A truck-tire plant moves uncured tires from its building machines to the curing presses on floor trucks. The rubber is still soft, so tires arrive dented, and the trucks block the aisles. The plant needs an overhead monorail carrier with a gripper, and a straight 3.8 m section of track for it. The carrier picks up a tire without marking it, takes it over the aisle and sets it down, unattended, three shifts a day. Several carriers queue on one track.

A tire must stay held when the power fails. Nothing may drip on the rubber, and dust from the track must stay out of the electrics. A fitter must be able to lock a single carrier dead.

The track continues a monorail 180 mm high and 60 mm wide. The roof offers a mounting face every 600 mm, each with four M12 holes at 160 × 76 mm, centred 45 mm to one side of the rail.

The maker builds handling machines and expects to sell 100 carriers a year. Tooling for any one piece may cost €5,000 at most.

| Target | Value |
|---|---|
| Payload | 80 kg |
| Tires | beads 13 to 22.5 in, up to 1,050 mm across and 572 mm high |
| Lift | at least 2.7 m |
| Speed, travel and lift | at least 1.7 and 0.8 m/s |
| Gripper, full range | at most 2 s |
| Curves | 1,000 mm radius |
| Carrier width | at most 1,050 mm |
| Pitch in a queue | at most 1,550 mm |
| Underside of raised tire to roof face | at most 1,800 mm |
| Mass, empty carrier and track section | at most 380 kg |
| Force on the track end, hit by a loaded, driven carrier | at most 13 kN |
| Running gear life | at least 25,000 h |
| Supply | 400 V three-phase, 3.5 kW |
| Works cost | at most €35,000 |

**Design reasoning**

**Holding soft rubber**

I can hold the tire by its tread or by its bead. Arms around a 1,050 mm tread stand outside the width limit and press on the soft ribs. So I reach inside the upper bead and hang the tire on lips.

The bead sags between its supports. A 22.5 in bead is 1,795 mm round. Three shoes 50 mm wide leave 548 mm free between them, six leave 249 mm. I take six. Each carries 785 N / 6 = 131 N on a lip that projects 20 mm. The lips stay under the bead when the power fails, and a brake holds the fingers.

Each finger travels 180 mm. Drawn in, the lip tips stand at a radius of 138 mm, 27 mm inside a 13 in bead. Spread for 22.5 in, there are 12 mm left.

Six servos would make the fingers independent, but nothing here needs that, and I reckon each extra motor with its drive at about €1,000. The cost limit decides for one 200 W motor. Through a 12:1 gearhead and a 48-tooth bevel wheel it turns six 16-tooth pinions, each on a ball screw of 10 mm lead. That gives 3,000 / 12 × 3 × 10 = 7,500 mm/min, or 125 mm/s.

The drive is rated to push with 1,250 N, which is too much if one finger snags. The shoe's face lies about 152 mm below the guide rods, and the bushings are 58 mm apart on two rods, so 650 N loads a bushing with 650 × 152 / 58 / 2 = 852 N. Its static rating is 980 N. I set the drive's limit at 650 N.

Fingers, carriages and rod blocks are milled from 6061. The shoes are stainless steel 304, tumbled smooth. A sheet under the gears catches grease. Two hinged blades reach out over the bead, which lifts them once the lips have passed it.

**Nearly three metres of lift under a low roof**

A mast of three sections would keep the gripper from swaying. For 2.7 m its sections need 1,350 mm of travel and some 300 mm of overlap, 1,650 mm in all. Between the tire's top and the roof I have 1,800 − 572 = 1,228 mm. The mast loses, and I hang the gripper on flexible members.

A rope would wander along its drum: 3 m on a 140 mm drum is about 6.8 turns, some 41 mm at 6 mm pitch. A flat belt winds on itself and stays in line. Four 25 × 2 belts go to the corners of the gripper, each from its own drum on one 30 mm shaft. The front belts leave the top of their coils and the rear belts the bottom, so one rotation lowers all four. Front and rear drums sit back to back on a common key, which keeps the coil lengths equal.

I estimate the gripper at 45 kg. With payload that is 1,226 N at a belt radius of 87 mm, or 107 N m. The 25:1 gearmotor gives 150 N m rated and 350 N m peak. Its torque arm, 190 mm long, then pushes with 1.84 kN on a rubber bush. In a power cut the motor's brake must hold 107 / 25 = 4.3 N m; its rating is still to be fixed.

The carrier travels only with the gripper docked. Four acetal cones enter funnels in the frame and catch 22 mm of sway. Sprung switches stop the lowering when a belt goes slack. Wedge sockets hold the belts' lower ends unpierced.

**Following the rail**

Wheels 700 mm apart in a rigid frame would point 20.5° off the rail in a 1,000 mm curve. So the frame hangs from two trolleys on swivel pins with 25° each way. Each trolley has one 125 mm wheel on top of the rail and six guide rollers on its edges: two pairs below, one above.

The pieces add up to about 246 kg for the carrier, so 326 kg loaded. The driven wheel, in front, carries about 1.7 kN standing and 2.0 kN when accelerating. If its two 6305 bearings sat within the 60 mm upright, they would be 33 mm apart and the near one would take 3.4 wheel loads, 5.8 kN. At a rating of 22.5 kN and 300 rpm that is about 3,200 h. A steel housing that reaches up to the wheel spreads them to 73 mm. The near one now takes 1.53 wheel loads, 2.6 kN, for about 36,000 h.

The 0.75 kW gearmotor pushes with 360 N, which gives 1.1 m/s².

A loaded carrier at 1.96 m/s brings 626 J to the track end, and the drive's 720 N peak adds 54 J over 75 mm. A rubber buffer takes 90 J. I fit a hydraulic damper with 75 mm of stroke and 1,000 J. An even force would be 9.1 kN; I count 11 kN.

**Frame, track and covers**

The rail is extruded 6063. At 2,960 mm² it weighs 30 kg; in steel it would be 58 kg heavier and break the mass limit. Hangers, end stops and frame are welded from S235, laser-cut plate and sawn tube. The frame's backbone is an 80 × 50 × 4 tube. About 270 kg hangs on it, 1.32 kN at each end wall, 135 mm outside the swivel. That makes 179 N m, or about 30 MPa across the swivel holes.

An injection mould for a nose cover this wide costs far more than €5,000. The end covers are vacuum-formed ABS over one tool, and the side covers are ABS sheet bent hot. Shafts and pins are turned, and trolley feet and uprights are milled from plate.

**Power and wiring**

Four conductor bars on the rail's web feed a doubled collector. Cables loop from the trolley to glands in the deck, with slack for the swivel. The deck has a gutter on each side that shuts the top against collector dust, and it holds a lockable isolator. The 400 V drives and the supplies are bought sealed, with plugs. A spring reel with slip rings feeds the gripper at 48 and 24 V. Motors, gears, ball screws, bearings, belts, dampers and switchgear are bought too.

**Putting it together**

The drum shaft is built up with drums and gearmotor on the bench, then lifted from below into open slots in the side plates. The deck goes on, the frame hangs on its trolleys, and the carrier runs onto the rail from its end before the stops are fitted. The gripper comes last. The travel gearmotor and the collector unscrew from outside with the trolley on the rail. But the collector, its cables and the trolley's junction box, which also joins the travel motor's cable, lie ahead of the carrier's isolator and stay live at 400 V when that is locked. So a second lockable isolator, screwed to the leg of the last hanger, sits ahead of the bars' power feed. It must be locked before anyone works on them; it stops every carrier on those bars. A single carrier can't yet be locked fully dead: that needs a service length of bars with its own isolator.

**Check against the brief**

- Payload 80 kg: hoist torque met, 107 of 150 N m; the belts' strength is to be worked out and the proof load tested.
- Tires: met for 13 to 22.5 in beads, with 27 and 12 mm to spare, and 190 mm between a 572 mm tire and the frame.
- Lift: met, 3.0 m against 2.7 m.
- Speeds: met, 1.96 m/s travel against 1.7; lifting is slowest on the smallest coil, 0.93 m/s against 0.8.
- Gripper: met, 180 / 125 = 1.44 s, which leaves 0.56 s of the 2 s for ramps.
- Curves: the swivels need 20.5° of 25°. Running clearance is to be tested. The lower roller pairs are squeezed by about 0.1 mm there, which the treads must take.
- Width: met, about 890 of 1,050 mm.
- Queue pitch: met, 1,380 of 1,550 mm over the buffers. The travel motor reaches 80 mm past the front buffer, above the next carrier's tail.
- Raised tire to roof: met, 1,592 of 1,800 mm.
- Mass: the pieces add up to about 357 kg. That leaves 23 kg for the cables and for bought units heavier than I reckon; to be weighed.
- Track end: 11 of 13 kN by calculation, to be tested.
- Running gear: wheel bearings met at 36,000 h against 25,000; guide rollers and tread wear to be tested.
- Supply: motors total 2.95 of 3.5 kW; the draw with losses is to be measured.
- Cost: not yet costed against €35,000. One hoist motor, one grip motor and formed covers serve it. The covers' tool and the rail's die need quotes too, up to €5,000 each.
- Dust: the switchgear on the front wall is unsealed and open from below through the cable windows; it needs a sealed box.
- Track: met, 180 × 60 mm rail and 160 × 76 mm holes every 600 mm; the joint to the existing rail isn't in the model yet, and the end stop on that side must be left off.

Some weak spots stay open. A finger snagged at its shoe's face leaves a bushing 13% below its static rating; if the lip catches, 172 mm down, the load is 964 N, and at its lower edge, 177 mm down, 992 N, which is too much. The drive's limit must come down. Braking with the full 720 N takes about 0.5 kN off the driven wheel and needs a friction of 0.6, so I limit the inverter's braking to 360 N and order the motor's brake at 2 N m, which makes 2 × 10 / 0.94 / 0.0625 = 340 N. Two buffers absorb a collision with a standing carrier only up to about 1.4 m/s; above that the distance sensors must act, so they must be safety-rated, which isn't specified yet.

A strike at the track end acts above the carrier's centre of mass and can lift the leading wheel, until the swivel pin's head meets the rail after 10 mm, a blow still to be worked out. It also pushes each of seven hangers lengthwise with 1.6 kN. If the rail did not hold their feet square, that would be 1.6 kN × 260 mm, which on a 90 × 12 leg makes about 190 MPa in bending alone. S235 yields at 235 MPa, which is too close over an aisle, so the hangers are cut from 16 mm plate: 190 × (12 / 16)² = 107 MPa, for about 11 kg more. A long track should be braced lengthwise. If the gripper is lowered too far over a 22.5 in bead, the tire sensor touches it first; the feelers must stop the hoist sooner. The grease sheet covers the gears only; whether the six open ball screws or the hoist gearbox drip is to be tested, and trays added if they do. So is whether the two open screw holes in each shoe's face print on the bead; if so, they must be plugged.

design.py (build123d, millimetres) builds the pieces and their assembly, and ends with product, the parts list, where each made piece names the folder of its shop programs. Its other words: bodies: what moves as one, the first standing still; joins: how the copies of a body hold; joints: a tree, each at 0 in the pose drawn; stops: copies that meet at the end of a range; loops: pins that close a linkage; couples: gears, screws, belts and cables; cables: drawn only; order: each copy with the way it comes from, and how far; show: about six seconds of the product at work; stands: false if it is held, hung or bolted down; mounted: what a wall, door or bench holds; along: threaded on before the wire is fixed; carries: the load of its use; yearly: how many are made in a year; spec: the ratings, loads, sizes and flows of such a product; drives: what moves each axis; tools: tool points with their payload; unit: two parts of one bought reducer or screw. Part 1 of 4:

FILE: design.py
"""Overhead monorail carrier for green truck tires: two trolleys, a four-belt hoist and a six-finger bead gripper."""

import math
from collections import defaultdict
from functools import cache

from build123d import *


X, Y, Z = Vector(1, 0, 0), Vector(0, 1, 0), Vector(0, 0, 1)
ON = (Align.CENTER, Align.CENTER, Align.MIN)
UNDER = (Align.CENTER, Align.CENTER, Align.MAX)
PITCH = {3: 0.5, 4: 0.7, 5: 0.8, 6: 1, 8: 1.25, 10: 1.5, 12: 1.75, 14: 2, 20: 2.5}  # ISO 261 coarse threads
CLEAR = {3: 3.4, 4: 4.5, 5: 5.5, 6: 6.6, 8: 9, 10: 11, 12: 13.5, 14: 15.5}  # ISO 273 clearance holes
LEAD_IN, SLIP, TIGHT = 0.5, 0.02, 0.02
SHORT = 0.3  # a shaft ends this far inside what its end screw clamps

# Axes
TRAVEL = 900  # each way on this section of track
SWIVEL = 25  # each way, in curves
HOIST = 3000
GRIP_IN, GRIP_OUT = 168, 12  # beads of 13 to 22.5 in
ARM_Z, DRUM_Z, RAIL_Z = 707, 970, 1250  # above the underside of the raised tire
TROLLEY_Y = 350

# Track; heights from the middle of the rail
RAIL_H, RAIL_W, RAIL_L = 180, 60, 3800
RAIL_WEB, RAIL_FLANGE, RAIL_LIP_T, RAIL_LIP_H = 8, 10, 8, 25
HANGER_YS = [600 * k for k in range(-3, 4)]
HANGER_T, HANGER_IN, HANGER_OUT, HANGER_TOP = 16, 110, 200, 330  # a strike at the track end would bend 12 mm plate too near its yield
HANGER_FOOT, HANGER_FOOT_HOLES = (100, 70, 10), (64, 40)
HANGER_CAP, HANGER_CAP_HOLES, HANGER_CAP_X = (210, 120, 12), (160, 76), -45
CODE_SCREW_Z, CODE_Z, CODE_H, CODE_T = -88, -110, 70, 2  # position code strip
CODE_SLOT, CODE_SLOT_Z, CODE_PITCH = (16, 26), -125, 60
STANDOFF_Z, STANDOFF_L, COAX_D = -10, 98, 16  # the radio's line along the track
BAR_ZS, BAR_X, BAR_L = (-30, -10, 10, 30), 8, RAIL_L - 100  # L1, L2, L3 and earth
CLIP_YS, CLIP_SCREW_Z = [850 * k for k in range(-2, 3)], 49
FEED_Y, FEED_L, RAIL_EARTH = BAR_L / 2 - 40, 60, (BAR_L / 2 + 25, -30)
FEED_ISOLATOR, FEED_ISOLATOR_SCREWS = (80, 100, 70), 116
FEED_ISOLATOR_AT = (-(HANGER_IN + HANGER_OUT) / 2, HANGER_YS[-1] + HANGER_T / 2, 130)  # on the leg of the last hanger, clear of the roof screws
DAMPER_FORCE = 11000  # N, over its stroke: a loaded carrier at full speed and still driven brings 680 J to an end stop
DAMPER_D, DAMPER_L, DAMPER_STROKE, DAMPER_PITCH, DAMPER_NOSE = 45, 145, 75, 1.5, 15
DAMPER_ROD, DAMPER_BUTTON, DAMPER_NUT = 14, (35, 25), (57, 9.5)
STOP_T, STOP_R, STOP_W, STOP_L, STOP_DROP, STOP_PLATE = 6, 8, 96, 170, 75, (112, 84, 12)
STOP_SCREWS = [(x, y) for x in (-14, 14) for y in (25, 85, 145)]  # 2 kN of shear and of pull on each at most

# Trolleys
WHEEL_D, WHEEL_W, HUB_D = 125, 45, 95
WHEEL_Z = (RAIL_H + WHEEL_D) / 2 - 0.3  # the load flattens the tread
AXLE_D, COLLAR_D, WASHER_T = 25, 32, 5
KEY_W, KEY_H, KEY_SEAT, KEY_HUB = 8, 7, 4, 3.3  # DIN 6885 for shafts of 25 and 30
ROLLER_D, ROLLER_W, ROLLER_BORE, ROLLER_PLAY = 60, 20, 17, 0.5
ROLLER_X, ROLLER_Y = (RAIL_W + ROLLER_D + ROLLER_PLAY) / 2, 98
LOWER_ROLLERS = [(s * ROLLER_X, t * ROLLER_Y) for t in (-1, 1) for s in (-1, 1)]  # two pairs hold the trolley in line, the upper pair holds it upright
SLEEVE_FLATS, SLEEVE_H, ECCENTRIC = 22, 21, 1  # a spanner on a sleeve sets its roller's play
FOOT_TOP, FOOT_T, FOOT_LEFT, FOOT_HALF = -108, 50, 76, 120
UPRIGHT_X, UPRIGHT_T, UPRIGHT_W = 65, 60, 130
UPRIGHT_OUT = UPRIGHT_X + UPRIGHT_T
LEAD_WAY, SLEEVE_HOLE = 40, 10.5
HEAD_SEAT = {6: 11, 8: 15, 10: 18}  # DIN 974 counterbores
UPRIGHT_SCREWS = [(x, y) for x in (15, 45) for y in (-48, 48)]  # across and along its foot
UPRIGHT_DOWELS = [(30, -22), (30, 22)]
B6305, B6002, B608 = (25, 36.6, 62, 17), (15, 20.4, 32, 9), (8, 12.5, 22, 7)  # ISO 15: bore, inner ring, outside, width
SEAT_LIP, SEAT_LIP_D, SPIGOT = 5, 54, 5
HOUSING_X, HOUSING_D, HOUSING_COLLAR = 25, 74, (78, 5)  # it reaches up to the wheel, so the near bearing takes 1.5 wheel loads and lasts over 30,000 h
SEAT_X = HOUSING_X + SEAT_LIP
BEARING_GAP = UPRIGHT_OUT - SPIGOT - SEAT_X - 2 * B6305[3]
FLANGE_PCD, FLANGE_SEAT, CAP_D, CAP_T = 100, 139, 126, 16
BRIDGE_W, BRIDGE_T, BRIDGE_LEFT = 50, 30, 80
BRIDGE_Z = -FOOT_TOP + BRIDGE_T / 2
COLLECTOR_SCREW_Z, JUNCTION_SCREW_Y, JUNCTION, JUNCTION_GLAND = 46, 50, (80, 80, 55), 20
TRAVEL_HOLLOW, TRAVEL_MOTOR_X, TRAVEL_MOTOR_D, TRAVEL_MOTOR_L = 153, 80, 160, 420
WHEEL_KEY_L, GEAR_KEY_L, GEAR_KEY_X = 36, 70, 205
DRIVE_KEYS = [(0, WHEEL_KEY_L), (GEAR_KEY_X, GEAR_KEY_L)]
BUFFER_D, BUFFER_L, BUMPER_L = 50, 40, 180  # the buffers stand 45 beyond the noses, so carriers meet on them
BUFFER_Z = FOOT_TOP - FOOT_T / 2
PIN_D, PIN_HEAD, PIN_SHANK, PIN_THREAD, PIN_RELIEF = 25, (36, 8), 126, 30, (16.4, 5)
BOSS_D, BOSS_L, BOSS_Z, BUSH_D, BUSH_FLANGE = 50, 61, 57, 32, (44, 3.5)
THRUST = (25, 42, 11)  # ISO 104 thrust bearing 51105

# Frame and covers; heights from the drum axis
FRAME_X, FRAME_Y = 299, 490
SIDE_T, SIDE_BOTTOM, SIDE_TOP = 6, -208, 120
SIDE_OUT = FRAME_X + SIDE_T
SIDE_WINDOWS = [(165, -25, 120, 170), (405, -35, 80, 190)]  # y, z, length, height
SHAFT_SLOT, ANCHOR_NOTCH = 56, (56, 93)  # room for the shaft's collars and for the front belt anchors
WALL_T, WALL_R, WALL_BOTTOM, WALL_FLANGE = 5, 5, -170, 62
WALL_IN = FRAME_Y - WALL_T
EAR_W, EAR_TOP, EAR_SCREW_Y, NOTCH_Z, NOTCH_X = 35, 134, 465, 96, 212
RAIL_WALL, VENT_D, BOSS_PLAY = 3, 8.5, 0.2
WALL_WINDOWS = [(0, -115, 130, 50), (-135, 50, 160, 24), (135, 50, 160, 24)]  # cable ways
BAR_W, BAR_H, BAR_WALL, BAR_TOP = 80, 50, 4, 113  # load bar
LUG_X, LUG_Y, LUG_Z, LUG_T, LUG_W = 20, -190, 5, 12, 50
PAD, UNIT_BOLTS = (160, 90, 12), 117  # UCFL206: two M14 bolts at these centres
DECK_T, DECK_R, DECK_X, DECK_LIP = 3, 3, 217, 14
DECK_EDGE = FRAME_X - EAR_W - 0.5  # a gutter on each side shuts the top against the collector's dust
DECK_SCREWS = [(x, y) for x in (-22, 22) for y in (-440, -150, 150, 440)]
RIDGE_X, RIDGE_Z, RIDGE_R = 452, -17, 20
NOSE, NOSE_X, RIM_Y = 165, 325, FRAME_Y + 1
RIM_BOTTOM, RIM_TOP = (314, -180), (311, 93)
END_SHEET, END_WALL = 5, 3.5  # before and after forming
COVER_T, COVER_R, COVER_L, COVER_FOOT, COVER_HEAD = 4, 5, 978, -187, 95
COVER_SCREW_YS, COVER_SCREW_ZS = (-440, -150, 150, 440), (-199, 110)
WINDOW, WINDOW_Z, PANE_LAP, PANE_T = (240, 42), -96, 10, 3
STRAP_X, STRAP_W, STRAP_T, STRAP_R, STRAP_TOP, STRAP_KNEE, STRAP_SCREW = 200, 40, 3, 3, 84, 120, 32
LAMP, LAMP_LEAD_Y = (900, 16, 10), 400

# Hoist
SHAFT_D, SHAFT_HALF, CENTRE_D = 30, 357, 5
COLLAR = (45, 16)  # DIN 705
INSERT, INSERT_SCREW_Z, INSERT_SCREW_ANGLES = (43.9, 38), 33, (90, 210)  # of the flange units
BELT_W, BELT_T = 25, 2
FRONT_BELT_X, BELT_Y = 273, 295
DRUM_W, DRUM_D, DRUM_CORE, DRUM_GAP, DRUM_FLAT, COIL_D = 36, 190, 140, 27, 58, 172
REAR_BELT_X = FRONT_BELT_X - DRUM_W
DRUM_IN, DRUM_OUT = REAR_BELT_X - DRUM_W / 2, FRONT_BELT_X + DRUM_W / 2
WINDING_D, DRUM_HOLE, PULLEY_WEB = 160, 25, 28
DRUM_CLAMP, DRUM_SCREW_Y = (40, 25, 6), 11
DRUM_KEY_ANGLE = 73  # from clamp to keyway: half the angle between the places where front and rear belts leave their coils
SPACER_D, SPACER_WALL, SHORT_SPACER = 35, 2, 27
HOIST_HOLLOW, HOIST_BOX, HOIST_PCD = 140, (130, 150, 150), 100
HOIST_X = -DRUM_IN + SHORT_SPACER + HOIST_HOLLOW / 2
LONG_SPACER = DRUM_IN - HOIST_X - HOIST_HOLLOW / 2
ARM_T, MOUNT_D, MOUNT_L, MOUNT_CORE, MOUNT_STEP = 8, 30, 35, 18, 3
MOUNT_SEAT = MOUNT_D - 2 * TIGHT  # press fit on the outer sleeve of the rubber-metal bush
PULLEY_D, PULLEY_RIM, PULLEY_W, PULLEY_Z = 80, 92, 33, 30
PULLEY_Y = BELT_Y - (PULLEY_D + BELT_T) / 2
KEEPER_D, KEEPER_L, KEEPER_GAP = 12, 82, 1  # half a belt's thickness off the rims
DOCK_X, DOCK_Y, DOCK_Z = 270, 240, -180
SOCKET_W, SOCKET_T, SOCKET_NOSE, SOCKET_SCREW_Y, SOCKET_SCREW_Z, SOCKET_D, SOCKET_MOUTH = 60, 25, 28, 21, 17, 24.5, 52
CONE_BASE, CONE_D, CONE_TIP, CONE_TAPER, CONE_LEAD = 34, 24, 8, 45, 50  # the tips catch 22 of sway, this far ahead of the hood
REEL_D, REEL_CORE, REEL_W, REEL_HUB, SLIP_RINGS = 200, 160, 80, 15, 30
REEL_END = LUG_X + LUG_T + REEL_HUB + REEL_W + SLIP_RINGS

# Electrics
UNIT_XS, UNIT_Z, UNIT_H, UNIT_SCREWS = (-200, -110, 110, 200), -55, 150, 166
DIN_X, DIN_Z, DIN_L, DIN_SCREWS, MODULE_H = -80, -20, 350, 320, 90  # EN 60715 top-hat rail 35 x 7.5
BOARD, BOARD_HOLES, BOARD_SPACER, BOARD_X = (120, 80, 1.6), (110, 70), 10, 195
SOCKETS = {"supply": (-36, -30), "out 1": (-10, -30), "out 2": (12, -30), "out 3": (34, -30),
           "in 1": (-33, 30), "in 2": (-11, 30), "in 3": (11, 30), "in 4": (33, 30), "control": (-52, 0)}  # on the interface board
STOP_BUTTON_Y, WALL_EARTH, TROLLEY_EARTH, DECK_EARTH = 38, (60, -60), (25, -62), (110, 0)
DECK_GLANDS, GUTTER_GLANDS = [(192, -325), (192, -375)], [(-249, -150), (-249, 150)]
ISOLATOR, ISOLATOR_X, ISOLATOR_SCREWS = (60, 60, 62), 170, 84
SENSOR_D, EYE_D = 12, 18
DUCT, DUCT_L, DUCT_Z, DUCT_SCREW_YS = 25, 600, 95, (-240, 0, 240)
DOCKED_Y, DOCKED_Z, DOCKED_SCREWS = -150, -160, 20
SLACK_BODY, SLACK_HEAD, SLACK_SCREWS = (66, 31, 30), 15, [(20, -10), (20, 10)]  # EN 50047 position switch
SLACK_Z, SLACK_ARM, SLACK_ANGLE, SLACK_SWING, SLACK_ROLLER = -20, 50, 37, 20, (20, 26)
SLACK_Y = BELT_Y + (BELT_T + SLACK_ROLLER[0]) / 2 + round(SLACK_ARM * math.sin(math.radians(SLACK_ANGLE)))
SLACK_X = (FRONT_BELT_X + REAR_BELT_X) / 2
DISPLAY, DISPLAY_SCREWS = (140, 50, 26), 160

# Sensors that face the track; they ride on the trolleys and so keep their gaps in curves. Places from the swivel pin
SENSOR_ARM, SENSOR_ARM_H, SENSOR_ARM_Z, SENSOR_ARM_SCREW_Y = 236, 45, FOOT_TOP - FOOT_T, 60
ANTENNA, ANTENNA_X, ANTENNA_Z = (52, 72, 40), -226, 59
BRACKET_X, BRACKET_Y, BRACKET_W, BRACKET_H, BRACKET_FOOT = -214, -65, 44, 91, 55
BRACKET_SCREWS = [(14, 28), (14, 44)]
READER, READER_X, RANGER, RANGER_Y, SENSOR_SCREWS = (45, 80, 50), -162, (40, 70, 45), 80, 50

# Gripper; heights from the axes of its screws, lengths along an arm from the middle
ARMS = [-90 + 60 * k for k in range(6)]
PLATE_X, PLATE_Y, PLATE_T, LOBE_W, PLATE_HOLE = 298, 320, 10, 64, 130
BLOCK_W, BLOCK_H, BLOCK_T, BLOCK_SCREW_Y, BLOCK_SCREW_SINK, BLOCK_HOLE = 90, 50, 16, 19, 6.4, 18
PLATE_Z = BLOCK_H / 2
PLATE_TOP = PLATE_Z + PLATE_T
ARM_IN, ARM_OUT = 80, 410
ROD_D, ROD_Y, ROD_SEAT = 12, 32, 8
ROD_L = ARM_OUT - ARM_IN - 2 * (BLOCK_T - ROD_SEAT)
SCREW_D, SCREW_LEAD, SCREW_TIP = 12, 10, 48
CARRIAGE_L, CARRIAGE_H, CARRIAGE_WING, CARRIAGE_KEEL = 90, 42, 28, 46
CARRIAGE_R = ARM_OUT - BLOCK_T - GRIP_OUT - CARRIAGE_L
BUSHING = (22, 32)  # ISO 10285, 12 x 22 x 32, one at each end of each bore
GRIP_LIMIT = 650  # N, the grip drive's torque limit: all of it on one snagged finger puts 850 N on a bushing
NUT_D, NUT_L, NUT_FLANGE, NUT_SCREW_Y = 24, 24, (40, 30, 10), 16
STOP_SLEEVE = (20, CARRIAGE_R - GRIP_IN - ARM_IN - BLOCK_T)
FINGER_W, FINGER_R, FINGER_T, FINGER_SEAT = 30, 273, 20, 60
SEAT_R = CARRIAGE_R + CARRIAGE_L - FINGER_SEAT
NECK_TOP, NECK_BOTTOM, FINGER_TIP = -37, -58, -177
FINGER_SCREWS, FINGER_DOWEL, FINGER_GRIP = (33, 51), 11, 8  # from the inner end of its seat
BEAD_D, LIP_Z = 571.5, -167  # 22.5 in rim
SHOE_W, SHOE_H, SHOE_T, SHOE_R, LIP, SHOE_SCREWS = 50, 30, 12.7, 165, 20, (7, 21)
CHEEK_GAP, CHEEK_H, RAMP_H = 7, 60, 85  # the finger carries the shoe's face on upward: the feelers switch with the bead 32 to 46 over the lips
MODULE, PINION_TEETH, WHEEL_TEETH, GEAR_FACE, BACKLASH = 2.5, 16, 48, 16, 0.2
PINION_SCREW_R, WHEEL_HUB_Z, WHEEL_FRONT_Z, GEARHEAD_SHAFT = 71, 46, 19, 16
STAND_D, STAND_H, STAND_T, STAND_SCREW_R, STAND_ANGLES = 166, 26, 8, 75, (60, 180, 300)
GEARHEAD_PILOT, GEARHEAD_PCD = 50, 70  # flange of a 64 mm planetary gearhead
GEAR_COVER_T = 3
FEELERS, FEELER_Z, FEELER_L, FEELER_T, POST_W, POST_L = (-60, 120), -91, 385, 3, 20, 75
FEELER_PIVOT = 8.03
PUSH_R, PUSH_Y, PUSH_Z, PUSH_D, PUSH_LIFT, PUSH_BUSH = 125, 5.5, -79, 8, 44.6, (12, 20, 16, 3)  # the lift ends with the blade's tip on the plate, so the rod never bears the gripper
FEELER_SWITCH, FEELER_SWITCH_R, FEELER_SWITCH_SCREWS = (20, 30, 12), 145, 18
EYE_AT, HOME_R = (-85, -290), 185  # the tire sensor; the fingers' home sensor
HOOD_X, HOOD_FRONT, HOOD_REAR, HOOD_H, HOOD_T, HOOD_R = 237, -312, 250, 123, 1.5, 2
HOOD_POSTS = [(x, y) for x in (-200, 200) for y in (-270, 210)]
GLAND_AT = (LUG_X + LUG_T + REEL_HUB + REEL_W / 2, LUG_Y + REEL_CORE / 2 + 5)
GRIP_DRIVE, GRIP_DRIVE_AT, GRIP_DRIVE_SCREWS, GRIP_BOARD_AT = (75, 118, 34), (-175, 50), 130, (-130, -170)
ANCHOR_W, ANCHOR_IN, ANCHOR_OUT, ANCHOR_H, ANCHOR_Z = 50, 14, 29, 78, 61  # in and out from the belt
ANCHOR_SCREWS, ANCHOR_PLATE_T, POCKET_W, POCKET_DROP = [(7.5, 68), (-21, 68), (-19, 12)], 8, BELT_W + 1, 3
WEDGE_R, WEDGE_Z, WEDGE_ANGLE, WEDGE_W, BELT_TAIL = 9, 38, 14, POCKET_W - 0.2, 20
WEDGE_SCREW = (-WEDGE_R - BELT_T / 2, WEDGE_Z)  # tightened after the proof load, it keeps the wedge seated in a slack belt
BELTS = [(s * FRONT_BELT_X, -BELT_Y) for s in (1, -1)] + [(s * REAR_BELT_X, BELT_Y) for s in (1, -1)]
DOCKS = [(s * DOCK_X, t * DOCK_Y) for s in (1, -1) for t in (-1, 1)]
TIRE_D, TIRE_H, RIBS, RIB_PITCH, RIB_Z = 1050, 572, 5, 54, 282


def at(x, y, z, up=Z, along=None):
    """A place whose z axis points along up."""
    up = Vector(up)
    return Plane((x, y, z), x_dir=along or (Y if abs(up.X) > 0.9 else X), z_dir=up).location


def polar(radius, angle, side=0):
    point = Vector(radius, side).rotate(Axis.Z, angle)
    return point.X, point.Y


def grid(dx, dy):
    return [(s * dx / 2, t * dy / 2) for s in (-1, 1) for t in (-1, 1)]


def outline(*corners):
    """A face through corners (x, y) or (x, y, radius)."""
    face = Face(Wire.make_polygon([c[:2] for c in corners]))
    for x, y, radius in (c for c in corners if len(c) > 2):
        face = face.fillet_2d(radius, [face.vertices().sort_by_distance((x, y, 0))[0]])
    return face if face.normal_at().Z > 0 else -face


def mirrored(*corners):
    """The right half of an outline, with its left half."""
    return [*corners, *((-c[0], *c[1:]) for c in reversed(corners))]


def bent(points, thickness, *radii):
    """The section of a sheet that lies left of the line through points, with these inside radii."""
    line = [Vector(p) for p in points]
    ways = [(b - a).normalized() for a, b in zip(line, line[1:])]
    near, far = [points[0]], [tuple(line[0] + Z.cross(ways[0]) * thickness)[:2]]
    for point, a, b, radius in zip(line[1:], ways, ways[1:], radii):
        other = point + Z.cross(a + b) * (thickness / (1 + a.dot(b)))
        turns_left = a.cross(b).Z > 0
        near.append((point.X, point.Y, radius + thickness * turns_left))
        far.append((other.X, other.Y, radius + thickness * (not turns_left)))
    return outline(*near, points[-1], tuple(line[-1] + Z.cross(ways[-1]) * thickness)[:2], *reversed(far))


def bore(d, depth):
    """A flat-bottomed hole down from each current place."""
    Cylinder(d / 2, depth, align=UNDER, mode=Mode.SUBTRACT)


def tap(d, depth):
    """A blind thread, with its core hole three pitches deeper."""
    bore(d, depth)
    bore(round(d - PITCH[d], 1), depth + 3 * PITCH[d])


def countersink(d, mouth):
    Cone(d / 2, mouth / 2, (mouth - d) / 2, align=UNDER, mode=Mode.SUBTRACT)


def keyway(shaft, length, width=KEY_W, depth=KEY_HUB):
    """The keyway of a hub, toward +x."""
    Box(shaft / 2 + depth, width, length, align=(Align.MIN, Align.CENTER, Align.MIN), mode=Mode.SUBTRACT)


def ends(part):
    """The round edges at both ends of a turned piece."""
    groups = part.edges().filter_by(GeomType.CIRCLE).group_by(Axis.Z)
    return groups[0] + groups[-1]


def tube(outside, inside, length, edge=0):
    with BuildPart() as p:
        Cylinder(outside / 2, length, align=ON)
        Hole(inside / 2)
        if edge:
            chamfer(ends(p.part), edge)
    return p.part


# ---------------------------------------------------------------- track

DAMPER_Y = TRAVEL + TROLLEY_Y + FOOT_HALF + BUMPER_L + BUFFER_L + DAMPER_BUTTON[1] + DAMPER_STROKE
STOP_Y = DAMPER_Y + DAMPER_NOSE + STOP_PLATE[2]


@cache
def make_rail():
    x, z, web = RAIL_W / 2, RAIL_H / 2, RAIL_WEB / 2
    upper = [(web, z - RAIL_FLANGE, 4), (x - RAIL_LIP_T, z - RAIL_FLANGE, 2), (x - RAIL_LIP_T, z - RAIL_LIP_H, 2), (x, z - RAIL_LIP_H, 2), (x, z, 2)]
    with BuildPart() as p:
        with BuildSketch(Plane.XZ):
            add(outline(*mirrored(*((u, -v, r) for u, v, r in reversed(upper)), *upper)))
        extrude(amount=RAIL_L / 2, both=True)
        with Locations(*(at(web, y + u, v, X) for y in HANGER_YS for u, v in grid(*HANGER_FOOT_HOLES))):
            bore(CLEAR[8], RAIL_WEB)
            countersink(CLEAR[8], 18)
        with Locations(*(at(web, y, s * CLIP_SCREW_Z, X) for y in CLIP_YS for s in (-1, 1)), at(web, *RAIL_EARTH, X)):
            bore(5, RAIL_WEB)
        with Locations(*(at(u, s * (STOP_Y + v), -z, -Z) for u, v in STOP_SCREWS for s in (-1, 1))):
            bore(8, RAIL_FLANGE)
    return p.part


@cache
def make_hanger_web():
    foot, neck, leg, arm = -RAIL_WEB / 2 - HANGER_FOOT[2], 25, 25, 70
    with BuildPart() as p:
        with BuildSketch():
            add(outline((foot, -neck), (foot, neck), (-HANGER_IN, neck, 20), (-HANGER_IN, HANGER_TOP - arm, 20), (50, HANGER_TOP - arm, 10), (50, HANGER_TOP),
                        (-140, HANGER_TOP), (-HANGER_OUT, HANGER_TOP - 60, 30), (-HANGER_OUT, -45, 10), (-HANGER_IN - leg, -45, 10),
                        (-HANGER_IN - leg, -100, 3), (-HANGER_IN, -100, 3), (-HANGER_IN, -neck, 10)))
        extrude(amount=HANGER_T)
        with Locations(at(-HANGER_IN, CODE_SCREW_Z, HANGER_T / 2, X)):
            tap(5, 10)
        with Locations(*((FEED_ISOLATOR_AT[0], FEED_ISOLATOR_AT[2] + s * FEED_ISOLATOR_SCREWS / 2) for s in (-1, 1))):
            Hole(5 / 2)  # all hangers are alike, so any of them can carry the feed's isolator
        with Locations(at(-HANGER_OUT, STANDOFF_Z, HANGER_T / 2, -X)):
            tap(6, 14)
    return p.part


@cache
def make_hanger_foot():
    with BuildPart() as p:
        with BuildSketch():
            RectangleRounded(*HANGER_FOOT[:2], 6)
        extrude(amount=HANGER_FOOT[2])
        with Locations(*grid(*HANGER_FOOT_HOLES)):
            Hole(8 / 2)
    return p.part


@cache
def make_hanger_cap():
    with BuildPart() as p:
        with BuildSketch():
            RectangleRounded(*HANGER_CAP[:2], 10)
        extrude(amount=HANGER_CAP[2])
        with Locations(*grid(*HANGER_CAP_HOLES)):
            Hole(CLEAR[12] / 2)
    return p.part


@cache
def make_end_stop():
    """A channel under the rail; its legs brace the stop plate."""
    half = STOP_W / 2
    with BuildPart() as p:
        with BuildSketch(Plane.XZ):
            add(bent([(half, -STOP_DROP), (half, 0), (-half, 0), (-half, -STOP_DROP)], STOP_T, STOP_R, STOP_R))
        extrude(amount=-STOP_L)
        with Locations(*STOP_SCREWS):
            Hole(CLEAR[8] / 2)
    return p.part


@cache
def make_stop_plate():
    with BuildPart() as p:
        with BuildSketch():
            with Locations((0, -STOP_PLATE[1] / 2)):
                RectangleRounded(*STOP_PLATE[:2], 6)
        extrude(amount=STOP_PLATE[2])
        with Locations((0, BUFFER_Z + RAIL_H / 2)):
            Hole((DAMPER_D + 0.5) / 2)
    return p.part


# ---------------------------------------------------------------- trolleys

@cache
def make_trolley_foot():
    rear = [(UPRIGHT_OUT, UPRIGHT_W / 2 + 5, 12), (80, FOOT_HALF, 12), (-FOOT_LEFT, FOOT_HALF, 12)]
    with BuildPart() as p:
        with BuildSketch():
            add(outline(*((x, -y, r) for x, y, r in reversed(rear)), *rear))
        extrude(amount=-FOOT_T)
        Hole(PIN_D / 2)
        countersink(PIN_D, PIN_D + 2 * LEAD_IN)
        with Locations(*(at(UPRIGHT_X + x, y, -FOOT_T, -Z) for x, y in UPRIGHT_SCREWS)):
            bore(CLEAR[10], FOOT_T)
            bore(HEAD_SEAT[10], 11)
        with Locations(*((UPRIGHT_X + x, y) for x, y in UPRIGHT_DOWELS)):
            Hole((8 - TIGHT) / 2)
        with Locations(*((x, y + ECCENTRIC) for x, y in LOWER_ROLLERS)):
            tap(10, 26)
        with Locations(*(at(0, s * FOOT_HALF, -FOOT_T / 2, Y * s) for s in (-1, 1))):
            tap(10, 22)
        with Locations(*(at(-FOOT_LEFT, s * SENSOR_ARM_SCREW_Y, -FOOT_T / 2, -X) for s in (-1, 1))):
            tap(6, 16)
    return p.part


@cache
def make_bumper():
    with BuildPart() as p:
        Cylinder(BUFFER_D / 2, BUMPER_L, align=ON)
        chamfer(ends(p.part), LEAD_IN)
        with Locations(at(0, 0, 0, -Z), at(0, 0, BUMPER_L)):
            tap(10, 22)
        with Locations(at(0, 0, BUMPER_L / 2, X)):
            Hole(8 / 2)  # for a tommy bar
    return p.part


@cache
def make_sensor_arm():
    """Reaches under the code strip; z = 0 is the underside of the trolley's foot."""
    with BuildPart() as p:
        with BuildSketch(Plane.XZ):
            add(bent([(-SENSOR_ARM, 0), (-FOOT_LEFT, 0), (-FOOT_LEFT, SENSOR_ARM_H)], DECK_T, DECK_R))
        extrude(amount=FOOT_HALF, both=True)
        chamfer(p.edges().filter_by(Axis.Z).group_by(Axis.X)[0], 45)  # swings clear of the frame's ears
        with Locations(*((READER_X, y + s * SENSOR_SCREWS / 2) for y in (-RANGER_Y, 0, RANGER_Y) for s in (-1, 1))):
            Hole(CLEAR[4] / 2)
        with Locations(*((BRACKET_X + x, BRACKET_Y + y) for x, y in BRACKET_SCREWS)):
            Hole(6.4 / 2)
        with Locations(*(at(-FOOT_LEFT, s * SENSOR_ARM_SCREW_Y, FOOT_T / 2, X) for s in (-1, 1))):
            bore(CLEAR[6], DECK_T)
    return p.part


@cache
def make_trolley_upright():
    half = UPRIGHT_W / 2
    with BuildPart() as p:
        with BuildSketch():
            add(outline(*mirrored((half, FOOT_TOP), (half, WHEEL_Z + half, 40))))
        extrude(amount=UPRIGHT_T)
        with Locations((0, WHEEL_Z, UPRIGHT_T)):
            Hole(HOUSING_D / 2)
            bore(HOUSING_COLLAR[0] + 1, HOUSING_COLLAR[1])
            with PolarLocations(FLANGE_PCD / 2, 4, 45):
                tap(8, 24)
        Hole(LEAD_WAY / 2)  # way for the collector's leads
        with Locations((0, COLLECTOR_SCREW_Z), (0, -COLLECTOR_SCREW_Z)):
            Hole(CLEAR[6] / 2)  # undone from outside, the collector slides out along its bars
        with Locations(*((s * JUNCTION_SCREW_Y, 0, UPRIGHT_T) for s in (-1, 1)), (*TROLLEY_EARTH, UPRIGHT_T)):
            tap(5, 12)
        with Locations(*(at(y, FOOT_TOP, x, -Y) for x, y in UPRIGHT_SCREWS)):
            tap(10, 25)
        with Locations(*(at(y, FOOT_TOP, x, -Y) for x, y in UPRIGHT_DOWELS)):
            bore(8, 16)
        with Locations(*(at(half, BRIDGE_Z, x, X) for x in {x for x, _ in UPRIGHT_SCREWS})):
            tap(10, 18)
    return p.part


@cache
def make_bearing_housing():
    """From its outer face at z = 0 toward the wheel."""
    length = UPRIGHT_OUT - HOUSING_X
    with BuildPart() as p:
        Cylinder((HOUSING_D - 0.03) / 2, length, align=UNDER)
        Cylinder(HOUSING_COLLAR[0] / 2, HOUSING_COLLAR[1], align=UNDER)
        Hole(SEAT_LIP_D / 2)
        bore(B6305[2], length - SEAT_LIP)
        chamfer(ends(p.part), LEAD_IN)
    return p.part


@cache
def make_roller_bridge():
    """Carries the upper guide rollers, and falls on the rail if the wheel's shaft breaks."""
    with BuildPart() as p:
        with Locations((-BRIDGE_LEFT, 0)):
            Box(BRIDGE_LEFT + UPRIGHT_OUT, BRIDGE_W, BRIDGE_T, align=(Align.MIN, Align.CENTER, Align.CENTER))
        with Locations(*((s * ROLLER_X, ROLLER_Y - ECCENTRIC - (UPRIGHT_W + BRIDGE_W) / 2) for s in (-1, 1))):
            Hole(10 / 2)
        with Locations(*(at(UPRIGHT_X + x, 0, 0, Y) for x in {x for x, _ in UPRIGHT_SCREWS})):
            Hole(CLEAR[10] / 2)
    return p.part


@cache
def make_roller_sleeve():
    with BuildPart() as p:
        with BuildSketch():
            RegularPolygon(SLEEVE_FLATS / 2, 6, major_radius=False)
        extrude(amount=SLEEVE_H)
        Cylinder((ROLLER_BORE - SLIP) / 2, SLEEVE_H + ROLLER_W - SHORT, align=ON)
        chamfer(p.edges().sort_by(Axis.Z)[-1], LEAD_IN)
        with Locations((0, ECCENTRIC)):
            Hole(SLEEVE_HOLE / 2)
    return p.part


@cache
def make_wheel_hub():
    with BuildPart() as p:
        add(tube(HUB_D, AXLE_D, WHEEL_W, 1))
        keyway(AXLE_D, WHEEL_W)
    return p.part


def wheel_shaft(end, keys):
    """From the wheel's middle at z = 0 out to end."""
    seat, start = SEAT_X, 0.5 - WHEEL_W / 2
    seat_end = min(end, UPRIGHT_OUT - SPIGOT)
    with BuildPart() as p:
        with Locations((0, 0, start)):
            Cylinder((AXLE_D - SLIP) / 2, end - start, align=ON)
        with Locations((0, 0, WHEEL_W / 2)):
            Cylinder(COLLAR_D / 2, seat - WHEEL_W / 2, align=ON)
        with Locations((0, 0, seat)):
            Cylinder((AXLE_D + 0.01) / 2, seat_end - seat, align=ON)  # k5
        chamfer(ends(p.part), 1)
        with Locations(at(0, 0, start, -Z), at(0, 0, end)):
            tap(8, 18)
        for z, length in keys:
            with BuildSketch(Plane.YZ.offset(AXLE_D / 2 - KEY_SEAT)):
                with Locations((0, z)):
                    SlotOverall(length, KEY_W - TIGHT, rotation=90)
            extrude(amount=KEY_H, mode=Mode.SUBTRACT)
    return p.part


@cache
def make_drive_shaft():
    return wheel_shaft(UPRIGHT_OUT + TRAVEL_HOLLOW - 0.5, DRIVE_KEYS)


@cache
def make_idler_shaft():
    return wheel_shaft(UPRIGHT_OUT - SPIGOT - 0.5, DRIVE_KEYS[:1])


@cache
def make_inner_spacer():
    return tube(COLLAR_D, AXLE_D + 0.2, BEARING_GAP, 0.3)


@cache
def make_outer_spacer():
    return tube(B6305[2] - 0.2, SEAT_LIP_D, BEARING_GAP, 0.3)


@cache
def make_idler_cap():
    with BuildPart() as p:
        Cylinder(CAP_D / 2, CAP_T, align=ON)
        Cylinder((B6305[2] - 0.05) / 2, SPIGOT, align=UNDER)
        chamfer(ends(p.part), LEAD_IN)
        with Locations(at(0, 0, -SPIGOT, -Z)):
            bore(SEAT_LIP_D, SPIGOT + 10)
        with PolarLocations(FLANGE_PCD / 2, 4, 45):
            Hole(CLEAR[8] / 2)
    return p.part


@cache
def make_wheel_washer():
    return tube(COLLAR_D, CLEAR[8], WASHER_T)


@cache
def make_swivel_pin():
    with BuildPart() as p:
        Cylinder(PIN_HEAD[0] / 2, PIN_HEAD[1], align=ON)
        Cylinder((PIN_D + 0.04) / 2, FOOT_T, align=UNDER)
        Cylinder((PIN_D - 0.04) / 2, PIN_SHANK, align=UNDER)
        Cylinder(20 / 2, PIN_SHANK + PIN_THREAD, align=UNDER)
        chamfer(ends(p.part), 1.5)
        with Locations((0, 0, -PIN_SHANK - PIN_RELIEF[1])):
            add(tube(PIN_D, *PIN_RELIEF), mode=Mode.SUBTRACT)  # thread relief
    return p.part


@cache
def make_swivel_boss():
    return tube(BOSS_D, BUSH_D, BOSS_L, LEAD_IN)


def flanged_bush(outside, inside, length, flange_d, flange_t):
    with BuildPart() as p:
        Cylinder(flange_d / 2, flange_t, align=ON)
        Cylinder(outside / 2, length, align=UNDER)
        Hole(inside / 2)
        chamfer(ends(p.part), 0.4)
    return p.part


@cache
def make_swivel_bush():
    return flanged_bush(BUSH_D + 0.05, PIN_D + 0.06, BOSS_L - 1, *BUSH_FLANGE)  # E8; the bore closes to H8 as it is pressed in


# ---------------------------------------------------------------- frame and covers

OVER_PULLEY = polar((PULLEY_RIM + KEEPER_D) / 2 + KEEPER_GAP, 45)
KEEPERS = [*((t * (PULLEY_Y + OVER_PULLEY[0]), PULLEY_Z + OVER_PULLEY[1]) for t in (-1, 1)), *(polar((DRUM_D + KEEPER_D) / 2 + KEEPER_GAP, a) for a in (45, 210))]


@cache
def make_side_plate():
    with BuildPart() as p:
        with BuildSketch():
            with Locations((0, (SIDE_TOP + SIDE_BOTTOM) / 2)):
                RectangleRounded(2 * FRAME_Y, SIDE_TOP - SIDE_BOTTOM, 3)
            with Locations((0, SIDE_BOTTOM)):
                SlotCenterToCenter(-2 * SIDE_BOTTOM, SHAFT_SLOT, rotation=90, mode=Mode.SUBTRACT)
            with Locations((-BELT_Y - (ANCHOR_OUT - ANCHOR_IN) / 2, SIDE_BOTTOM)):
                RectangleRounded(ANCHOR_NOTCH[0], 2 * ANCHOR_NOTCH[1], 12, mode=Mode.SUBTRACT)
            for y, z, length, height in SIDE_WINDOWS:
                with Locations((y, z), (-y, z)):
                    RectangleRounded(length, height, 20, mode=Mode.SUBTRACT)
        extrude(amount=SIDE_T)
        with Locations((PULLEY_Y, PULLEY_Z), (-PULLEY_Y, PULLEY_Z)):
            Hole(16.2 / 2)
        with Locations((UNIT_BOLTS / 2, 0), (-UNIT_BOLTS / 2, 0)):
            Hole(CLEAR[14] / 2)
        with Locations(*((s * DOCK_Y + t * SOCKET_SCREW_Y, DOCK_Z + SOCKET_SCREW_Z) for s in (-1, 1) for t in (-1, 1)), *KEEPERS):
            Hole(CLEAR[6] / 2)
        with Locations(*((y, z) for y in COVER_SCREW_YS for z in COVER_SCREW_ZS), *((s * DISPLAY_SCREWS / 2, WINDOW_Z) for s in (-1, 1))):
            Hole(5 / 2)
        with Locations(*((DOCKED_Y + s * DOCKED_SCREWS / 2, DOCKED_Z) for s in (-1, 1)), *((s * (SLACK_Y + y), SLACK_Z + z) for s in (-1, 1) for y, z in SLACK_SCREWS)):
            Hole(4 / 2)
        with Locations((-LAMP_LEAD_Y, COVER_SCREW_ZS[0])):
            Hole(7 / 2)
    return p.part


@cache
def make_end_wall():
    ear = FRAME_X - EAR_W
    slope = BAR_TOP - NOTCH_Z
    with BuildPart() as p:
        with BuildSketch(Plane.YZ):
            add(bent([(0, EAR_TOP), (0, WALL_BOTTOM), (WALL_FLANGE, WALL_BOTTOM)], WALL_T, WALL_R))
        extrude(amount=FRAME_X, both=True)
        with BuildSketch(Plane.XZ):
            add(outline(*mirrored((NOTCH_X, BAR_TOP), (NOTCH_X + slope, NOTCH_Z, 10), (ear, NOTCH_Z, 3), (ear, EAR_TOP + 1))))
            for x, z, length, height in WALL_WINDOWS:
                with Locations((x, z)):
                    RectangleRounded(length, height, 10)
            with Locations(*((s * STRAP_X, STRAP_TOP - STRAP_T / 2) for s in (-1, 1))):
                SlotOverall(STRAP_W + 6, WALL_T)
            with Locations(*((x, UNIT_Z + s * UNIT_SCREWS / 2) for x in UNIT_XS for s in (-1, 1)), *((DIN_X + s * DIN_SCREWS / 2, DIN_Z) for s in (-1, 1)), WALL_EARTH):
                Circle(5 / 2)
            with Locations(*((BOARD_X + x, DIN_Z + z) for x, z in grid(*BOARD_HOLES))):
                Circle(3 / 2)
        extrude(amount=-WALL_T, mode=Mode.SUBTRACT)
        with Locations(*(at(s * STRAP_X, STRAP_SCREW, WALL_BOTTOM, -Z) for s in (-1, 1))):
            bore(5, WALL_T)
        with Locations(at(0, STOP_BUTTON_Y, WALL_BOTTOM, -Z)):
            bore(22.5, WALL_T)  # IEC 60947 push button, 22 mm
    return p.part


def box_tube(width, height, wall):
    with BuildPart() as p:
        with BuildSketch(Plane.XZ):
            RectangleRounded(width, height, 2 * wall)
            RectangleRounded(width - 2 * wall, height - 2 * wall, wall, mode=Mode.SUBTRACT)
        extrude(amount=WALL_IN, both=True)
    return p.part


@cache
def make_top_rail():
    with BuildPart() as p:
        add(box_tube(EAR_W, EAR_W, RAIL_WALL))
        with Locations(at(0, 0, -EAR_W / 2, -Z)):
            bore(VENT_D, RAIL_WALL)  # vent and drain
        with Locations(*((0, s * EAR_SCREW_Y, EAR_W / 2) for s in (-1, 1))):
            bore(5, RAIL_WALL)  # the frame hangs by these for coating; screws shut them
    return p.part


@cache
def make_load_bar():
    with BuildPart() as p:
        add(box_tube(BAR_W, BAR_H, BAR_WALL))
        with Locations((0, TROLLEY_Y), (0, -TROLLEY_Y)):
            Hole((BOSS_D + BOSS_PLAY) / 2)
        with Locations(*((x, y, BAR_H / 2) for x, y in DECK_SCREWS), *(at(-BAR_W / 2, y, DUCT_Z - BAR_TOP + BAR_H / 2, -X) for y in DUCT_SCREW_YS)):
            bore(4, BAR_WALL)
        with Locations(at(0, 0, -BAR_H / 2, -Z)):
            bore(VENT_D, BAR_WALL)  # vent and drain
    return p.part


@cache
def make_frame_lug():
    top = BAR_TOP - BAR_H - LUG_Z
    with BuildPart() as p:
        with BuildSketch():
            add(outline(*mirrored((LUG_W / 2, -LUG_W / 2, 15), (LUG_W, top))))
        extrude(amount=LUG_T)
        Hole(12 / 2)
    return p.part


@cache
def make_bearing_pad():
    with BuildPart() as p:
        with BuildSketch():
            RectangleRounded(*PAD[:2], 10)
            with Locations((0, -PAD[1])):
                SlotCenterToCenter(2 * PAD[1], SHAFT_SLOT, rotation=90, mode=Mode.SUBTRACT)
        extrude(amount=PAD[2])
        with Locations((UNIT_BOLTS / 2, 0), (-UNIT_BOLTS / 2, 0)):
            Hole(14 / 2)
    return p.part


@cache
def make_deck():
    right = [(DECK_X, 0), (DECK_X + DECK_LIP, -DECK_LIP), (DECK_EDGE, -DECK_LIP)]
    with BuildPart() as p:
        with BuildSketch(Plane.XZ):
            add(bent([*((-x, z) for x, z in reversed(right)), *right], DECK_T, *[DECK_R] * 4))
        extrude(amount=FRAME_Y, both=True)
        with Locations((0, TROLLEY_Y), (0, -TROLLEY_Y)):
            Hole((BOSS_D + 14) / 2)
        with Locations(*DECK_SCREWS):
            Hole(CLEAR[4] / 2)
        with Locations(*((ISOLATOR_X, s * ISOLATOR_SCREWS / 2) for s in (-1, 1)), DECK_EARTH):
            Hole(6.4 / 2)
        with Locations(*DECK_GLANDS, *GUTTER_GLANDS):
            Hole(16.2 / 2)
        with BuildSketch():
            with Locations((ISOLATOR_X, 0)):
                RectangleRounded(ISOLATOR[0] + 1, ISOLATOR[1] + 1, 3)
        extrude(amount=DECK_T, mode=Mode.SUBTRACT)
    return p.part


@cache
def make_antenna_bracket():
    with BuildPart() as p:
        with BuildSketch(Plane.YZ):
            add(bent([(0, BRACKET_H), (0, 0), (BRACKET_FOOT, 0)], DECK_T, DECK_R))
        extrude(amount=BRACKET_W / 2, both=True)
        with Locations(*BRACKET_SCREWS):
            Hole(CLEAR[5] / 2)
        with Locations(*(at(ANTENNA_X - BRACKET_X, 0, ANTENNA_Z + s * SENSOR_SCREWS / 2, Y) for s in (-1, 1))):
            Hole(CLEAR[4] / 2)
    return p.part


@cache
def nose(skirt=0):
    """The outside of an end cover: its rim in z = 0, its nose along +z; its facets run on past the rim by skirt."""
    tip = Vector(NOSE_X, RIDGE_Z, NOSE)
    rim = [tuple(tip + (Vector(corner) - tip) * (1 + skirt / NOSE)) for corner in (RIM_BOTTOM, (RIDGE_X, RIDGE_Z), RIM_TOP)]
    with BuildPart() as p:
        ConvexPolyhedron(mirrored(*rim, tuple(tip)))
        fillet([e for e in p.edges() if e.center().Z > 1], RIDGE_R)
    return p.part


@cache
def make_end_cover():
    with BuildPart() as p:
        add(nose())
        offset(amount=-END_WALL, openings=p.faces().sort_by(Axis.Z)[0])
    return p.part


def inside_nose(rim_z, depth=None, z=None):
    """A point (depth, z) on the inside of the end cover's face that starts at rim_z."""
    slope = (RIDGE_Z - rim_z) / NOSE
    start = rim_z + math.copysign(END_WALL * math.hypot(1, slope), slope)
    return (depth, start + slope * depth) if z is None else ((z - start) / slope, z)


@cache
def make_cover_strap():
    """Bonded into an end cover: its tongue enters the end wall, its foot is screwed under it."""
    foot, low, high = WALL_BOTTOM - STRAP_T, RIM_BOTTOM[1], RIM_TOP[1]
    path = [(-STRAP_SCREW - 13, foot), inside_nose(low, z=foot), inside_nose(low, STRAP_KNEE), inside_nose(high, STRAP_KNEE), inside_nose(high, z=STRAP_TOP), (-20, STRAP_TOP)]
    with BuildPart() as p:
        with BuildSketch():
            add(bent(path, STRAP_T, *[STRAP_R] * 4))
        extrude(amount=STRAP_W / 2, both=True)
        with Locations(at(FRAME_Y - RIM_Y - STRAP_SCREW, foot, 0, -Y)):
            bore(CLEAR[5], STRAP_T)
    return p.part


def window_place():
    """The middle of the window, on the outside of the side cover."""
    way = Vector(RIDGE_X - SIDE_OUT - COVER_T, RIDGE_Z - COVER_FOOT).normalized()
    return at(COVER_T + (WINDOW_Z - COVER_FOOT) * way.X / way.Y, WINDOW_Z, 0, way.cross(Z), Z)


@cache
def make_side_cover():
    path = [(COVER_T, SIDE_BOTTOM), (COVER_T, COVER_FOOT), (RIDGE_X - SIDE_OUT, RIDGE_Z), (COVER_T, COVER_HEAD), (COVER_T, SIDE_TOP)]
    with BuildPart() as p:
        with BuildSketch():
            add(bent(path, COVER_T, COVER_R, RIDGE_R - COVER_T, COVER_R))
        extrude(amount=COVER_L / 2, both=True)
        with BuildSketch(Plane(window_place())):
            RectangleRounded(*WINDOW, 4)
        extrude(amount=-COVER_T, mode=Mode.SUBTRACT)
        with Locations(*(at(COVER_T, z, y, X) for y in COVER_SCREW_YS for z in COVER_SCREW_ZS), *(at(COVER_T, COVER_SCREW_ZS[0], s * LAMP_LEAD_Y, X) for s in (-1, 1))):
            bore(CLEAR[6], COVER_T)
    return p.part


@cache
def make_window_pane():
    with BuildPart() as p:
        with BuildSketch():
            RectangleRounded(WINDOW[0] + 2 * PANE_LAP, WINDOW[1] + 2 * PANE_LAP, 6)
        extrude(amount=PANE_T)
    return p.part


# ---------------------------------------------------------------- hoist

DRUM_KEY_XS = (-DRUM_IN - DRUM_W, HOIST_X, DRUM_IN + DRUM_W)


@cache
def make_drum_shaft():
    with BuildPart() as p:
        Cylinder(SHAFT_D / 2 - SLIP, 2 * SHAFT_HALF)
        chamfer(ends(p.part), 1)
        with Locations(at(0, 0, SHAFT_HALF), at(0, 0, -SHAFT_HALF, -Z)):
            Cone(0, CENTRE_D / 2, CENTRE_D / 2 * math.tan(math.radians(60)), align=UNDER, mode=Mode.SUBTRACT)  # centres for grinding
        with BuildSketch(Plane.YZ.offset(SHAFT_D / 2 - KEY_SEAT)):
            with Locations(*((0, x) for x in DRUM_KEY_XS)):
                SlotOverall(GEAR_KEY_L, KEY_W - TIGHT, rotation=90)
        extrude(amount=KEY_H, mode=Mode.SUBTRACT)
    return p.part


@cache
def make_short_spacer():
    return tube(SPACER_D, SPACER_D - 2 * SPACER_WALL, SHORT_SPACER)


@cache
def make_long_spacer():
    return tube(SPACER_D, SPACER_D - 2 * SPACER_WALL, LONG_SPACER)


@cache
def make_small_washer():
    return tube(20, CLEAR[6], 3)


@cache
def make_drum():
    with BuildPart() as p:
        add(tube(DRUM_D, SHAFT_D, DRUM_W, 1))
        with Locations((0, 0, (DRUM_W - DRUM_GAP) / 2)):
            add(tube(DRUM_D + 2, DRUM_CORE, DRUM_GAP), mode=Mode.SUBTRACT)
        with Locations((DRUM_FLAT, 0, DRUM_W / 2)):
            Box(DRUM_CORE, DRUM_CORE, DRUM_GAP, align=(Align.MIN, Align.CENTER, Align.CENTER), mode=Mode.SUBTRACT)
        with Locations(*(at(DRUM_FLAT, s * DRUM_SCREW_Y, DRUM_W / 2, X) for s in (-1, 1))):
            tap(6, 15)
        with PolarLocations(44, 5, 60, 300):
            Hole(DRUM_HOLE / 2)
        with Locations(Rot(0, 0, -DRUM_KEY_ANGLE)):
            keyway(SHAFT_D, DRUM_W)
    return p.part


@cache
def make_drum_clamp():
    with BuildPart() as p:
        with BuildSketch():
            RectangleRounded(*DRUM_CLAMP[:2], 2)
        extrude(amount=DRUM_CLAMP[2])
        with Locations(*((s * DRUM_SCREW_Y, 0, DRUM_CLAMP[2]) for s in (-1, 1))):
            Hole(CLEAR[6] / 2)
            countersink(CLEAR[6], 13.5)
    return p.part


@cache
def make_torque_arm():
    with BuildPart() as p:
        with BuildSketch():
            add(outline((65, -60, 40), (65, 60, 40), (-50, 60, 60), (LUG_Y - 28, LUG_Z + 24, 20), (LUG_Y - 28, LUG_Z - 24, 20), (-50, -60, 60)))
            Circle(52 / 2, mode=Mode.SUBTRACT)
            with PolarLocations(HOIST_PCD / 2, 4, 45):
                Circle(CLEAR[8] / 2, mode=Mode.SUBTRACT)
        extrude(amount=ARM_T)
        with Locations((LUG_Y, LUG_Z, ARM_T)):
            bore(MOUNT_SEAT, ARM_T)
            countersink(MOUNT_SEAT, MOUNT_D + 2 * LEAD_IN)
    return p.part


@cache
def make_pulley():
    with BuildPart() as p:
        Cylinder(PULLEY_RIM / 2, PULLEY_W, align=ON)
        Hole(PULLEY_WEB / 2)
        with Locations(at(0, 0, 0, -Z), at(0, 0, PULLEY_W)):
            bore(B6002[2] - TIGHT, B6002[3])  # N7
        chamfer(ends(p.part), LEAD_IN)
        with Locations((0, 0, (PULLEY_W - DRUM_GAP) / 2)):
            add(tube(PULLEY_RIM + 2, PULLEY_D, DRUM_GAP), mode=Mode.SUBTRACT)
    return p.part


@cache
def make_pulley_spacer():
    return tube(20, B6002[0] + 0.2, PULLEY_W - 2 * B6002[3], 0.3)


def pulley_axle(belt_x):
    """From the side plate's inner face at z = 0 inward."""
    reach = FRAME_X - belt_x - PULLEY_W / 2
    with BuildPart() as p:
        Cylinder(28 / 2, reach - 2, align=ON)
        Cylinder(20 / 2, reach, align=ON)
        Cylinder((B6002[0] - SLIP) / 2, reach + PULLEY_W - SHORT, align=ON)
        Cylinder(16 / 2, SIDE_T - 0.5, align=UNDER)
        chamfer(ends(p.part), 1)
        with Locations(at(0, 0, 0.5 - SIDE_T, -Z)):
            tap(8, 18)
        with Locations((0, 0, reach + PULLEY_W - SHORT)):
            tap(6, 12)
    return p.part


@cache
def make_front_axle():
    return pulley_axle(FRONT_BELT_X)


@cache
def make_rear_axle():
    return pulley_axle(REAR_BELT_X)

@cache
def make_belt_keeper():
    """Stands over the rims of a pulley or of two drums, so that a slack belt stays in its groove."""
    with BuildPart() as p:
        Cylinder(KEEPER_D / 2, KEEPER_L, align=ON)
        chamfer(ends(p.part), LEAD_IN)
        with Locations(at(0, 0, 0, -Z)):
            tap(6, 13)
    return p.part


@cache
def make_dock_socket():
    back, half = FRAME_X - DOCK_X, SOCKET_W / 2
    with BuildPart() as p:
        with BuildSketch():
            add(outline((back, -half), (back, half), (-SOCKET_NOSE, half, 15), (-SOCKET_NOSE, -half, 15)))
        extrude(amount=SOCKET_T)
        with Locations(at(0, 0, 0, -Z)):
            bore(SOCKET_D, SOCKET_T)
            countersink(SOCKET_D, SOCKET_MOUTH)
        with Locations(*(at(back, s * SOCKET_SCREW_Y, SOCKET_SCREW_Z, X) for s in (-1, 1))):
            tap(6, 14)
    return p.part


CONE_SHOULDER = DRUM_Z + DOCK_Z - ARM_Z - PLATE_TOP + (SOCKET_MOUTH - CONE_BASE) / 2


@cache
def make_dock_cone():
    """Has centred the gripper before the hood comes up between the sockets; its shoulder seats in the funnel."""
    length = HOOD_H + CONE_LEAD
    with BuildPart() as p:
        Cylinder(CONE_BASE / 2, CONE_SHOULDER, align=ON)
        with Locations((0, 0, CONE_SHOULDER)):
            Cone(CONE_BASE / 2, CONE_D / 2, (CONE_BASE - CONE_D) / 2, align=ON)
        Cylinder(CONE_D / 2, length - CONE_TAPER, align=ON)
        with Locations((0, 0, length)):
            Cone(CONE_D / 2, CONE_TIP / 2, CONE_TAPER, align=UNDER)
        with Locations(at(0, 0, 0, -Z)):
            tap(8, 24)
    return p.part


def wedge_face(grow=0, drop=0, top=ANCHOR_H):
    """The wedge's outline, grown by this much, with its round end lowered by drop; the belt comes down along x = 0."""
    slope, flank = math.tan(math.radians(WEDGE_ANGLE)), grow - BELT_T / 2
    radius = WEDGE_R + grow + drop * math.tan(math.radians(WEDGE_ANGLE / 2))
    centre = Vector(flank - radius, WEDGE_Z - drop)
    heel = centre + Vector(*polar(radius, 180 - WEDGE_ANGLE))
    sides = Wire.make_polygon([(flank, centre.Y), (flank, top), (heel.X + (top - heel.Y) * slope, top), heel], close=False)
    return Face(Wire([*sides.edges(), Edge.make_three_point_arc(heel, centre - Y * radius, (flank, centre.Y))]))


def anchor_face():
    return outline((ANCHOR_IN, 0, 3), (ANCHOR_IN, ANCHOR_H, 3), (-ANCHOR_OUT, ANCHOR_H, 3), (-ANCHOR_OUT, 0, 3))


@cache
def make_belt_anchor():
    """A wedge socket: the belt goes round the wedge unpierced, and its own pull draws the wedge tight."""
    with BuildPart() as p:
        with BuildSketch(Plane.YZ.offset(POCKET_W / 2)):
            add(anchor_face())
        extrude(amount=-(ANCHOR_W + POCKET_W) / 2)
        with BuildSketch(Plane.YZ):
            add(wedge_face(BELT_T, POCKET_DROP))
        extrude(amount=POCKET_W / 2, both=True, mode=Mode.SUBTRACT)
        with Locations(at(0, 0, 0, -Z)):
            tap(12, 14)
        with Locations(*(at(POCKET_W / 2, y, z, X) for y, z in ANCHOR_SCREWS)):
            tap(5, 14)
    return p.part


@cache
def make_belt_wedge():
    with BuildPart() as p:
        with BuildSketch(Plane.XY.offset(-POCKET_W / 2)) as sketch:
            add(wedge_face())
            fillet(sketch.vertices().group_by(Axis.Y)[-1], 2)
        extrude(amount=WEDGE_W)
    return p.part


@cache
def make_anchor_plate():
    """Shuts the socket's pocket and ties its two walls."""
    with BuildPart() as p:
        with BuildSketch():
            add(anchor_face())
        extrude(amount=ANCHOR_PLATE_T)
        with Locations(*ANCHOR_SCREWS):
            Hole(CLEAR[5] / 2)
        with Locations(WEDGE_SCREW):
            Hole(6 / 2)
    return p.part


# ---------------------------------------------------------------- gripper

BLOCK_RS = (ARM_IN + BLOCK_T / 2, ARM_OUT - BLOCK_T / 2)
FEELER_SWITCH_HOLES = [polar(FEELER_SWITCH_R, a, PUSH_Y + s * FEELER_SWITCH_SCREWS / 2) for a in FEELERS for s in (-1, 1)]


@cache
def make_gripper_plate():
    with BuildPart() as p:
        with BuildSketch() as sketch:
            Rectangle(2 * PLATE_X, 2 * PLATE_Y)
            for angle in ARMS[:3]:
                Rectangle(2 * ARM_OUT + 4, LOBE_W, rotation=angle)
            fillet(sketch.vertices(), 6)
        extrude(amount=PLATE_T)
        Hole(PLATE_HOLE / 2)
        with Locations(*((*polar(r, a, s * BLOCK_SCREW_Y), PLATE_T) for a in ARMS for r in BLOCK_RS for s in (-1, 1))):
            CounterBoreHole(CLEAR[6] / 2, HEAD_SEAT[6] / 2, BLOCK_SCREW_SINK)
        with Locations(*HOOD_POSTS):
            Hole(CLEAR[6] / 2)
        with Locations(*(polar(BLOCK_RS[0], a) for a in ARMS)):
            Hole(5 / 2)  # only the inner block is dowelled; its rods place the outer one
        with Locations(*(polar(STAND_SCREW_R, a) for a in STAND_ANGLES)):
            Hole(6 / 2)
        with Locations(*BELTS, *DOCKS):
            Hole(CLEAR[12] / 2)  # the cones are set to their sockets, then tightened
        with Locations(*(polar(PUSH_R, a, PUSH_Y) for a in FEELERS), (0, HOME_R)):
            Hole(SENSOR_D / 2)
        with Locations(EYE_AT):
            Hole(EYE_D / 2)
        with Locations(*FEELER_SWITCH_HOLES, *((GRIP_DRIVE_AT[0], GRIP_DRIVE_AT[1] + s * GRIP_DRIVE_SCREWS / 2) for s in (-1, 1))):
            Hole(4 / 2)
        with Locations(GRIP_BOARD_AT), Locations(*grid(*BOARD_HOLES)):
            Hole(3 / 2)
    return p.part


@cache
def make_rod_block():
    """Its bearing faces +z, its rods -z."""
    x, y, corner = BLOCK_W / 2, BLOCK_H / 2, 10
    with BuildPart() as p:
        with BuildSketch():
            add(outline(*mirrored((x - corner, -y), (x, corner - y), (x, y))))
        extrude(amount=-BLOCK_T)
        Hole(BLOCK_HOLE / 2)
        bore(B608[2] - TIGHT / 2, B608[3])  # M7
        countersink(B608[2] - TIGHT / 2, B608[2] + 2 * LEAD_IN)
        with Locations(*(at(s * ROD_Y, 0, -BLOCK_T, -Z) for s in (-1, 1))):
            bore(CLEAR[6], BLOCK_T)
            bore(ROD_D + SLIP, ROD_SEAT)
            countersink(ROD_D + SLIP, ROD_D + 2 * LEAD_IN)
        with Locations(*(at(s * BLOCK_SCREW_Y, y, -BLOCK_T / 2, Y) for s in (-1, 1)), at(BLOCK_SCREW_Y, -y, -BLOCK_T / 2, -Y)):
            tap(6, 15)
        with Locations(at(0, y, -BLOCK_T / 2, Y)):
            bore(5 - TIGHT, 9)
    return p.part


@cache
def make_guide_rod():
    with BuildPart() as p:
        Cylinder(ROD_D / 2, ROD_L, align=ON)
        chamfer(ends(p.part), LEAD_IN)
        with Locations(at(0, 0, 0, -Z), at(0, 0, ROD_L)):
            tap(6, 15)
    return p.part


@cache
def make_stop_sleeve():
    """Bears on the inner block; its light press only keeps it from wandering."""
    return tube(STOP_SLEEVE[0], ROD_D - 0.1, STOP_SLEEVE[1], LEAD_IN)
